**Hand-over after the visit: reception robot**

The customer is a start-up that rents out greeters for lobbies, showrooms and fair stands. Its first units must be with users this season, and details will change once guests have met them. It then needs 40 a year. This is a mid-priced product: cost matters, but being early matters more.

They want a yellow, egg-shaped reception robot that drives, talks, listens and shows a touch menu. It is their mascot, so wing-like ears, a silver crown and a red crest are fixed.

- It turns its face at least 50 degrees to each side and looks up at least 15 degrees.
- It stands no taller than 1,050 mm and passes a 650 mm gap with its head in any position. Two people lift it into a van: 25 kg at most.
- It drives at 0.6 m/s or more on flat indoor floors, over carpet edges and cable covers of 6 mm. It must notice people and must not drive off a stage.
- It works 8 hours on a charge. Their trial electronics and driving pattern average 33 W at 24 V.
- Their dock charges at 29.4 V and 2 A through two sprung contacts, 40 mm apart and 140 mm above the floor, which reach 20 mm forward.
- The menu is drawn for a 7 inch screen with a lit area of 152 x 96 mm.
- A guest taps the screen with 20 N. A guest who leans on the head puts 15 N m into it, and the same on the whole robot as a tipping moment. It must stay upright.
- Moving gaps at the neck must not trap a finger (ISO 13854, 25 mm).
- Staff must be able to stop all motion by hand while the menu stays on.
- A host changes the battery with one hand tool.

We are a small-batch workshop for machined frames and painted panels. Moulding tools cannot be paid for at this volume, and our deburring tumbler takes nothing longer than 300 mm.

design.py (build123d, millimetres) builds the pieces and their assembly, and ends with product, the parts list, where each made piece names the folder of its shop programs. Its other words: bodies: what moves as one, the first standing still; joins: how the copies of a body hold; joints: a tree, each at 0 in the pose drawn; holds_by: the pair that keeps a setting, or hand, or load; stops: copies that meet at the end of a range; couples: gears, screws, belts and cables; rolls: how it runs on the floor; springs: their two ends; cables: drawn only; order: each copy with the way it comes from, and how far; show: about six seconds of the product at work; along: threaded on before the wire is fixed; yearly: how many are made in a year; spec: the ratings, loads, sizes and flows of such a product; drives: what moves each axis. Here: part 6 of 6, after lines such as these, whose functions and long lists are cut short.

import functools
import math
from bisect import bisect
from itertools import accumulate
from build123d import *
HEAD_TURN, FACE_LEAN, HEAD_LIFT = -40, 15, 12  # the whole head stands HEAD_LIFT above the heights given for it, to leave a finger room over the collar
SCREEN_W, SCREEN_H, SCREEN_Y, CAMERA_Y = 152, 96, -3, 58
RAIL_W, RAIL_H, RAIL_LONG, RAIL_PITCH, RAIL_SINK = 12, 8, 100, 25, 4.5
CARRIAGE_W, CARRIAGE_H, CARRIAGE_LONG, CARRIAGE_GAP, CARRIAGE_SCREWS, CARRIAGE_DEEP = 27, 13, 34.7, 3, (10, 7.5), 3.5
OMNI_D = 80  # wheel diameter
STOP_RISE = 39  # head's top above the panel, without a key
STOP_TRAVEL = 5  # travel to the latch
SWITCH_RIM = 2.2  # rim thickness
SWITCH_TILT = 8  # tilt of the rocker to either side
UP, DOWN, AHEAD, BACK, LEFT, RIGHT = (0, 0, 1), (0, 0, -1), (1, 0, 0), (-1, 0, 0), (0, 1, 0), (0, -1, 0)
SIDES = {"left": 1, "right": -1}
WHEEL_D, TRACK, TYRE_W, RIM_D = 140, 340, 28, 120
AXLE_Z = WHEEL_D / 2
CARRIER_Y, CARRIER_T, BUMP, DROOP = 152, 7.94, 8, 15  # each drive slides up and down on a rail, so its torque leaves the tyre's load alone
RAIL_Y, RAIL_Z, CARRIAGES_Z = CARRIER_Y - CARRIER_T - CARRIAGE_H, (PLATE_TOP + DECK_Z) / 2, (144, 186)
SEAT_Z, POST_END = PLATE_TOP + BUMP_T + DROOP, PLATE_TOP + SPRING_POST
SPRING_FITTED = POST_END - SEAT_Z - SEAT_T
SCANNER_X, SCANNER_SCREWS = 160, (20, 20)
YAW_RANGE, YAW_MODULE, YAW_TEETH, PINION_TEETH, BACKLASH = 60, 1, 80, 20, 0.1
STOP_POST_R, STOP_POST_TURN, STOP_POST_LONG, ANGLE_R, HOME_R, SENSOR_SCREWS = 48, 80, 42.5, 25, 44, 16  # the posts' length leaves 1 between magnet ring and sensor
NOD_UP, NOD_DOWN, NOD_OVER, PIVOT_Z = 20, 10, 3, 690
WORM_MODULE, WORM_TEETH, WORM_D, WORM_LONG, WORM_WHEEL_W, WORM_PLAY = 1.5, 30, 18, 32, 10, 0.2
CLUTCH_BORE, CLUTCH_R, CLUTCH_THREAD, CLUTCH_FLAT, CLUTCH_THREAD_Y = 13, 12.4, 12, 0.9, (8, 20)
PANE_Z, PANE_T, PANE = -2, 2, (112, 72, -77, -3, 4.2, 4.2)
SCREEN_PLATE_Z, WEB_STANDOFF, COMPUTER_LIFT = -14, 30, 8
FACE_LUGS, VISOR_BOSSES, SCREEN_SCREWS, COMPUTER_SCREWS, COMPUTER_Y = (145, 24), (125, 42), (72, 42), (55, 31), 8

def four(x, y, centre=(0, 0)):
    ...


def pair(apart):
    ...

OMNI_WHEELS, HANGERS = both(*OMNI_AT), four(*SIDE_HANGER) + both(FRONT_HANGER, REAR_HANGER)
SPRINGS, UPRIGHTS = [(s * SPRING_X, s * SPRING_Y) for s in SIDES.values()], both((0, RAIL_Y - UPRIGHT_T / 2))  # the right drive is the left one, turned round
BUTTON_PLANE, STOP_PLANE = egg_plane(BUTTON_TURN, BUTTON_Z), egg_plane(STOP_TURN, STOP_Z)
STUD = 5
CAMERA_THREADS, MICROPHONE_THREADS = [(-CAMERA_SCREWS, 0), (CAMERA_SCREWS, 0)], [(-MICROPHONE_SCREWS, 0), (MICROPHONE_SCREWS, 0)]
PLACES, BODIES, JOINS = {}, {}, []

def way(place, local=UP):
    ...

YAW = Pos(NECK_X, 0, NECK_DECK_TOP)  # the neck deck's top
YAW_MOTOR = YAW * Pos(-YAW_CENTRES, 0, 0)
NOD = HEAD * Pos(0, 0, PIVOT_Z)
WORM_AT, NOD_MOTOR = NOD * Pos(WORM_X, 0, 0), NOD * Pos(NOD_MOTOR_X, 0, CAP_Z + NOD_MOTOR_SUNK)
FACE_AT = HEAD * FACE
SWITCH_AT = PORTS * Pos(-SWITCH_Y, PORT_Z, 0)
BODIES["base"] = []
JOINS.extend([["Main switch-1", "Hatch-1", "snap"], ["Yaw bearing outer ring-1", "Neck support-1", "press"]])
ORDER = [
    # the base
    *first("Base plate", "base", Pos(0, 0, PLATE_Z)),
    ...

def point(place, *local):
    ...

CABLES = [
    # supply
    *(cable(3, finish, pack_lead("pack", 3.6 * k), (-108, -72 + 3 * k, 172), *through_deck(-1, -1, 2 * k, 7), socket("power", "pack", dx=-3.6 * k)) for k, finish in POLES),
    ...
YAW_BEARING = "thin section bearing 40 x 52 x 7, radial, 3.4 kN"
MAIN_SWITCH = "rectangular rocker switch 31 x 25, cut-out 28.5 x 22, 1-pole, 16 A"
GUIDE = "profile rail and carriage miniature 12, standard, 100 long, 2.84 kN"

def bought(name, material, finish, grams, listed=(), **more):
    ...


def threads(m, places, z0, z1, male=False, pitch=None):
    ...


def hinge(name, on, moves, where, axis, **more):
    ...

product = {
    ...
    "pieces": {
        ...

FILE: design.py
        "Yaw bearing inner ring": bought(YAW_BEARING, "bearing steel", "ground steel", 13),
        "Cross pin": bought("slotted spring pin ISO 8752 4 x 20, heavy duty, 11.24 kN", "spring steel", "blackened steel", 1.2),
        "Small washer": {"bought": "ISO7089 M3"},
        "Tyre": bought("solid rubber tyre 140 x 28, bore 120", "rubber NR", "black rubber", 130),
        "Rail": bought(GUIDE, "hardened stainless steel", "ground steel", 65),
        "Carriage": bought(GUIDE, "hardened stainless steel", "ground steel", 34, threads(3, four(*CARRIAGE_SCREWS), CARRIAGE_H, CARRIAGE_H - CARRIAGE_DEEP)),
        "Dowel": {"bought": "ISO2338 3x12"},
        "Diamond pin": bought("diamond locating pin, shank 3 m6 x 7.5, head 2.96 x 4.5, hardened", "tool steel", "ground steel", 0.6),
        "Key": bought("parallel key DIN 6885 A 4 x 4 x 10", "steel C45", "steel", 1.1),
        "Clinch nut": {"bought": "CLINCH M4"},
        "Circlip": bought("bore circlip DIN 472 28 x 1.2, groove 29.4 x 1.3", "spring steel", "blackened steel", 1.8, flexible=True),
        "Disc spring": bought("disc spring DIN 2093 B 25, 862 N, drawn as pressed", "spring steel", "blackened steel", 2.6),
        "Clutch nut": bought("thin self-locking nut M12 x 1, 18 across flats", "steel", "zinc steel", 9, threads(CLUTCH_THREAD, [(0, 0)], 0, 7)),
        "Thumb screw": bought("knurled thumb screw M4 x 8, with collar, head 16 x 9.5", "steel", "zinc steel", 8, threads(4, [(0, 0)], -8, 0, True)),
        "Washer": bought("mudguard washer 5.3 x 25 x 1.5", "steel", "zinc steel", 5.5),
        "Battery pack": bought("lithium-ion battery pack 24 V 14 Ah, 28 cells of 3.5 Ah, 20 A, in a hard case, with protection board, thermistor and charge lead", "lithium cells in an ABS case", "blue plastic", 2200),
        "Laser scanner": bought("laser scanner 360 degrees, 12 m, 5 V 0.45 A, serial", "plastic", "black plastic", 170, threads(3, four(*SCANNER_SCREWS), 0, 5)),
        "Sonar": bought("ultrasonic range sensor 10 mm, 40 kHz, 5 V", "aluminium and plastic", "black plastic", 6),
        "Beacon receiver": bought("infrared docking beacon receiver 10 mm, 3 sectors, 38 kHz, 5 V", "plastic", "black plastic", 5),
        "Fan": bought("fan 60 x 60 x 15, 24 V 1.5 W", "PBT", "black plastic", 40),
        "Main switch": bought(MAIN_SWITCH, "pa66", "black plastic", 9.4),
        "Main switch rocker": bought(MAIN_SWITCH, "pa66", "black plastic", 3.1),
        "Charge socket": {"bought": "JACK 5.5x2.1"},
        "Socket nut": bought("panel nut M8 x 1", "brass", "nickel", 1, threads(8, [(0, 0)], 0, 2, pitch=1)),
        "Docking contact": bought("charging contact stud M5, head 16 x 8, 10 A", "brass", "nickel", 15, threads(5, [(0, 0)], -14, 0, True)),
        "Contact nut": {"bought": "ISO4032 M5"},
        "Yaw magnet": bought("two-track magnet ring 52 x 42 x 3 for an angle sensor", "bonded ferrite", "black ferrite", 8),
        "Nod magnet": bought("two-track magnet ring 30 x 12 x 3 for an angle sensor", "bonded ferrite", "black ferrite", 7),
        "Angle sensor": bought("absolute magnetic angle sensor, off-axis, 5 V, PWM output", "plastic", "black plastic", 3, threads(3, pair(SENSOR_SCREWS), 0, 4)),
        "Home switch": bought("flat inductive proximity switch, 5 V, 4 mm range", "plastic", "blue plastic", 4, threads(3, pair(SENSOR_SCREWS), 0, 5)),
        "Screen": bought("touch LCD module 7 inch, 1280 x 800, 5 V 3 W", "glass and steel", "#232a9c plastic", 170, threads(3, four(*SCREEN_SCREWS), 0, 5)),
        "Camera": bought("camera module 2 megapixel, USB", "plastic", "dark grey plastic", 5, threads(3, CAMERA_THREADS, 0, 5)),
        "Microphones": bought("microphone array, 4 capsules, USB", "plastic", "black plastic", 10, threads(3, MICROPHONE_THREADS, 0, 5)),
        "Computer": bought("single-board computer, quad core 1.8 GHz, 4 GB, with audio amplifier 2 x 3 W, 5 V 2 A", "FR4 and aluminium", "green plastic", 110),
        "Aerial": bought("adhesive WLAN aerial 40 x 8", "FR4", "black plastic", 1),
        "Board standoff": {"bought": "STANDOFF M3x12"},
        "Computer standoff": bought("hexagon standoff M3 x 8, male and female", "brass", "nickel", 1.6, threads(3, [(0, 0)], COMPUTER_LIFT, 1) + threads(3, [(0, 0)], -STUD, 0, True)),
        "Web standoff": bought("hexagon standoff M3 x 30", "brass", "nickel", 5.6, threads(3, [(0, 0)], 0, 8) + threads(3, [(0, 0)], WEB_STANDOFF, WEB_STANDOFF - 8)),
        "Stop sleeve": bought("spacer sleeve 5.3 x 10 x 23", "steel", "zinc steel", 10),
        "Button screw M4x6": {"bought": "ISO7380 M4x6"},
        "Button screw M4x8": {"bought": "ISO7380 M4x8"},
        "Button screw M4x12": {"bought": "ISO7380 M4x12"},
        "Button screw M5x12": {"bought": "ISO7380 M5x12"},
        "Insert M3": {"bought": "INSERT M3x5"},
        "Insert M4": {"bought": "INSERT M4x6"},
        "Screw M3x5": {"bought": "ISO4762 M3x5"},
        "Screw M3x6": {"bought": "ISO4762 M3x6"},
        "Screw M3x8": {"bought": "ISO4762 M3x8"},
        "Screw M3x10": {"bought": "ISO4762 M3x10"},
        "Screw M3x12": {"bought": "ISO4762 M3x12"},
        "Screw M3x16": {"bought": "ISO4762 M3x16"},
        "Screw M4x8": {"bought": "ISO4762 M4x8"},
        "Screw M4x10": {"bought": "ISO4762 M4x10"},
        "Screw M4x12": {"bought": "ISO4762 M4x12"},
        "Screw M4x16": {"bought": "ISO4762 M4x16"},
        "Screw M4x20": {"bought": "ISO4762 M4x20"},
        "Screw M5x12": {"bought": "ISO4762 M5x12"},
        "Screw M5x30": {"bought": "ISO4762 M5x30"},
        "Screw M8x55": {"bought": "ISO4762 M8x55"},
        "Set screw M3x5": {"bought": "ISO4026 M3x5"},
        "Set screw M5x6": {"bought": "ISO4026 M5x6"},
    },
    "bodies": BODIES,
    "joins": JOINS,
    "joints": [
        {"name": "suspension", "type": "slide", "on": "base", "moves": "drive axle", "at": [0, RAIL_Y + RAIL_H / 2, RAIL_Z], "axis": list(UP), "range": [-DROOP, BUMP]},
        *(hinge(f"{side} wheel", "drive axle", f"{side} wheel", (0, s * TRACK / 2, AXLE_Z), LEFT) for side, s in SIDES.items()),
        *(hinge(f"omni wheel {k + 1}", "base", f"omni wheel {k + 1}", (*p, OMNI_D / 2), LEFT) for k, p in enumerate(OMNI_WHEELS)),
        # the controller keeps both ranges; a post meets the limit plate 5 degrees beyond, and two pins their slots' ends 3 degrees beyond
        hinge("head yaw", "base", "neck", point(YAW, 0, 0, 0), UP, range=[-YAW_RANGE - HEAD_TURN, YAW_RANGE - HEAD_TURN]),
        hinge("yaw pinion", "base", "yaw pinion", point(YAW_MOTOR, 0, 0, 0), UP),
        hinge("head pitch", "neck", "head", point(NOD, 0, 0, 0), way(NOD, LEFT), range=[-NOD_UP, NOD_DOWN]),
        hinge("worm", "neck", "worm", point(WORM_AT, 0, 0, 0), UP),
        hinge("nod pinion", "neck", "nod pinion", point(NOD_MOTOR, 0, 0, 0), UP),
        hinge("main switch", "base", "rocker", point(SWITCH_AT, 0, 0, SWITCH_RIM / 2), way(SWITCH_AT, LEFT), range=[0, 2 * SWITCH_TILT], holds_by=["Main switch rocker-1", "Main switch-1"]),
        {"name": "stop button", "type": "slide", "on": "base", "moves": "stop button", "at": point(STOP_PLANE.location, 0, 0, STOP_RISE), "axis": way(STOP_PLANE.location, DOWN), "range": [0, STOP_TRAVEL],
         "holds_by": ["Stop button head-1", "Stop button-1"]}],
    "stops": [{"joint": "suspension", "at": end, "between": [f"Spring seat-{k}", f"{stop} stop-{k}"]} for k in (1, 2) for end, stop in ((BUMP, "Bump"), (-DROOP, "Droop"))],
    "couples": [
        {"follows": "yaw pinion", "drive": "head yaw", "ratio": -YAW_TEETH / PINION_TEETH, "between": ["Yaw pinion-1", "Yaw gear-1"]},
        {"follows": "worm", "drive": "head pitch", "ratio": -WORM_TEETH, "between": ["Worm-1", "Worm wheel-1"]},
        {"follows": "nod pinion", "drive": "worm", "ratio": -1, "between": ["Spur gear-2", "Spur gear-1"]}],
    "springs": [{"copy": f"Spring-{k + 1}", "from": ["base", [*p, POST_END]], "to": ["drive axle", [*p, POST_END - SPRING_FITTED]]} for k, p in enumerate(SPRINGS)],
    "rolls": {"along": [1, 0, 0], "wheels": [["left wheel", "Tyre-1"], ["right wheel", "Tyre-2"], *([f"omni wheel {k}", f"Omni wheel-{k}"] for k in (1, 2, 3, 4))]},
    "drives": [
        # 39 N at each tyre, which its spring and the axle's weight press down with 53 N whatever the torque; peak: the bridge limits the motor's current to 3.5 A
        # the controller brakes at 1.5 m/s2: from 0.7 m/s it stands within 207 mm even at a friction of 0.3, and the slanted drop sensors look 209 mm ahead of the front wheels; it backs only to dock, at 0.15 m/s
        *({"joint": f"{side} wheel", "by": [f"Wheel gearbox-{k + 1}", f"Wheel motor shaft-{k + 1}"], "rated": 2.7, "peak": 3.3, "speed": 570} for k, side in enumerate(SIDES)),
        # 0.5 N m through 4 to 1, less a tenth for the teeth
        {"joint": "head yaw", "by": ["Yaw motor-1", "Yaw motor shaft-1"], "rated": 1.8, "peak": 3, "speed": 60},
        # 0.2 N m through 30 to 1, of which the worm passes 40%; it locks itself, and over 4 N m the wheel slips until both pins meet their slots' ends
        {"joint": "head pitch", "by": ["Nod gearbox-1", "Nod motor shaft-1"], "rated": 2.4, "peak": 3.2, "speed": 40}],
    # Rails, all from the lithium pack of 24 V, 14 Ah, through the fuse of 10 A and the main switch on the power board:
    #   24 V, 1.6 A, behind a fuse of 3 A: the fan through 47 ohm, the three relays' coils and both 5 V converters
    #   24 V, 5.6 A rated and 8 A peak, behind a fuse of 7.5 A and the stop relay: both wheel bridges and the 12 V converter
    #     the stop button opens all three coils, and the controller closes them again only after a reset; the charging cord keeps them open
    #     before it closes them it fills the rail through 100 ohm, behind that fuse and the stop button; a timer ends this after 0.4 s, and an open relay leaves the rail dead
    #   12 V, 2 A, made on the drive board: both neck bridges
    #   5 V, 5 A, made on the power board: computer, and from it screen, camera, microphones and the amplifier of both loudspeakers, 4.4 A in all
    #   5 V, 2 A, made on the drive board: controller, encoders, angle sensors, home switch, scanner, sonars, drop sensors and beacon receiver
    #   charge socket and docking contacts, from a charger of 29.4 V, 2 A: each through a diode, then the guard and a fuse of 3 A into the pack's charge lead
    #     the guard opens under 0 C and over 45 C of the pack's thermistor, and over 31.5 V
    #   the frame is tied to the pack's minus at one screw of the power board
    # Loads, each on the socket of its name; leads of different kinds have different plugs:
    #   wheel motors: a DRV8874 each, limited to 3.5 A, whose current tells the controller of a bump; a dropped relay brakes each through 15 ohm, at 2 m/s2 and without a skid; two wires, and four cores for the encoder
    #   yaw motor: DRV8871, 0.95 A; six cores with the encoder. Nod motor: DRV8871, 0.95 A; two wires through the neck's loom and plug
    #   angle sensors, home switch, nine sonars, five drop sensors: one controller pin each, three cores. Beacon receiver: three pins. Scanner and computer: a serial port each
    #   the hatch's plug: main switch on two pairs of ways, charge socket 2, docking contacts 2, sonar 3, beacon receiver 5. The neck's plug: nod motor 2, angle sensor 3
    "cables": CABLES,
    "order": ORDER,
    "show": [
        {"move": {"head yaw": -HEAD_TURN}, "seconds": 0.8},
        {"move": {"roll": 500}, "seconds": 1.5},
        {"move": {"head yaw": -HEAD_TURN + 50, "head pitch": -NOD_UP}, "seconds": 1},
        {"move": {"head pitch": NOD_DOWN}, "seconds": 0.8},
        {"move": {"head yaw": -15, "head pitch": -12}, "seconds": 1.8},
        {"move": {"head yaw": 0, "head pitch": 0, "roll": 0}, "seconds": 1.5}],
    "spec": {"grams": 24400, "size": [None, None, 952], "volts": 24, "watts": 33, "run_hours": 8,
             "loads": [{"on": "Screen-1", "newtons": 20, "way": way(FACE_AT, DOWN), "at": point(FACE_AT, 0, SCREEN_Y, PANE_Z)},  # a firm tap on the screen
                       {"joint": "head pitch", "newton_metres": 15}]},  # a guest leans on the head
}
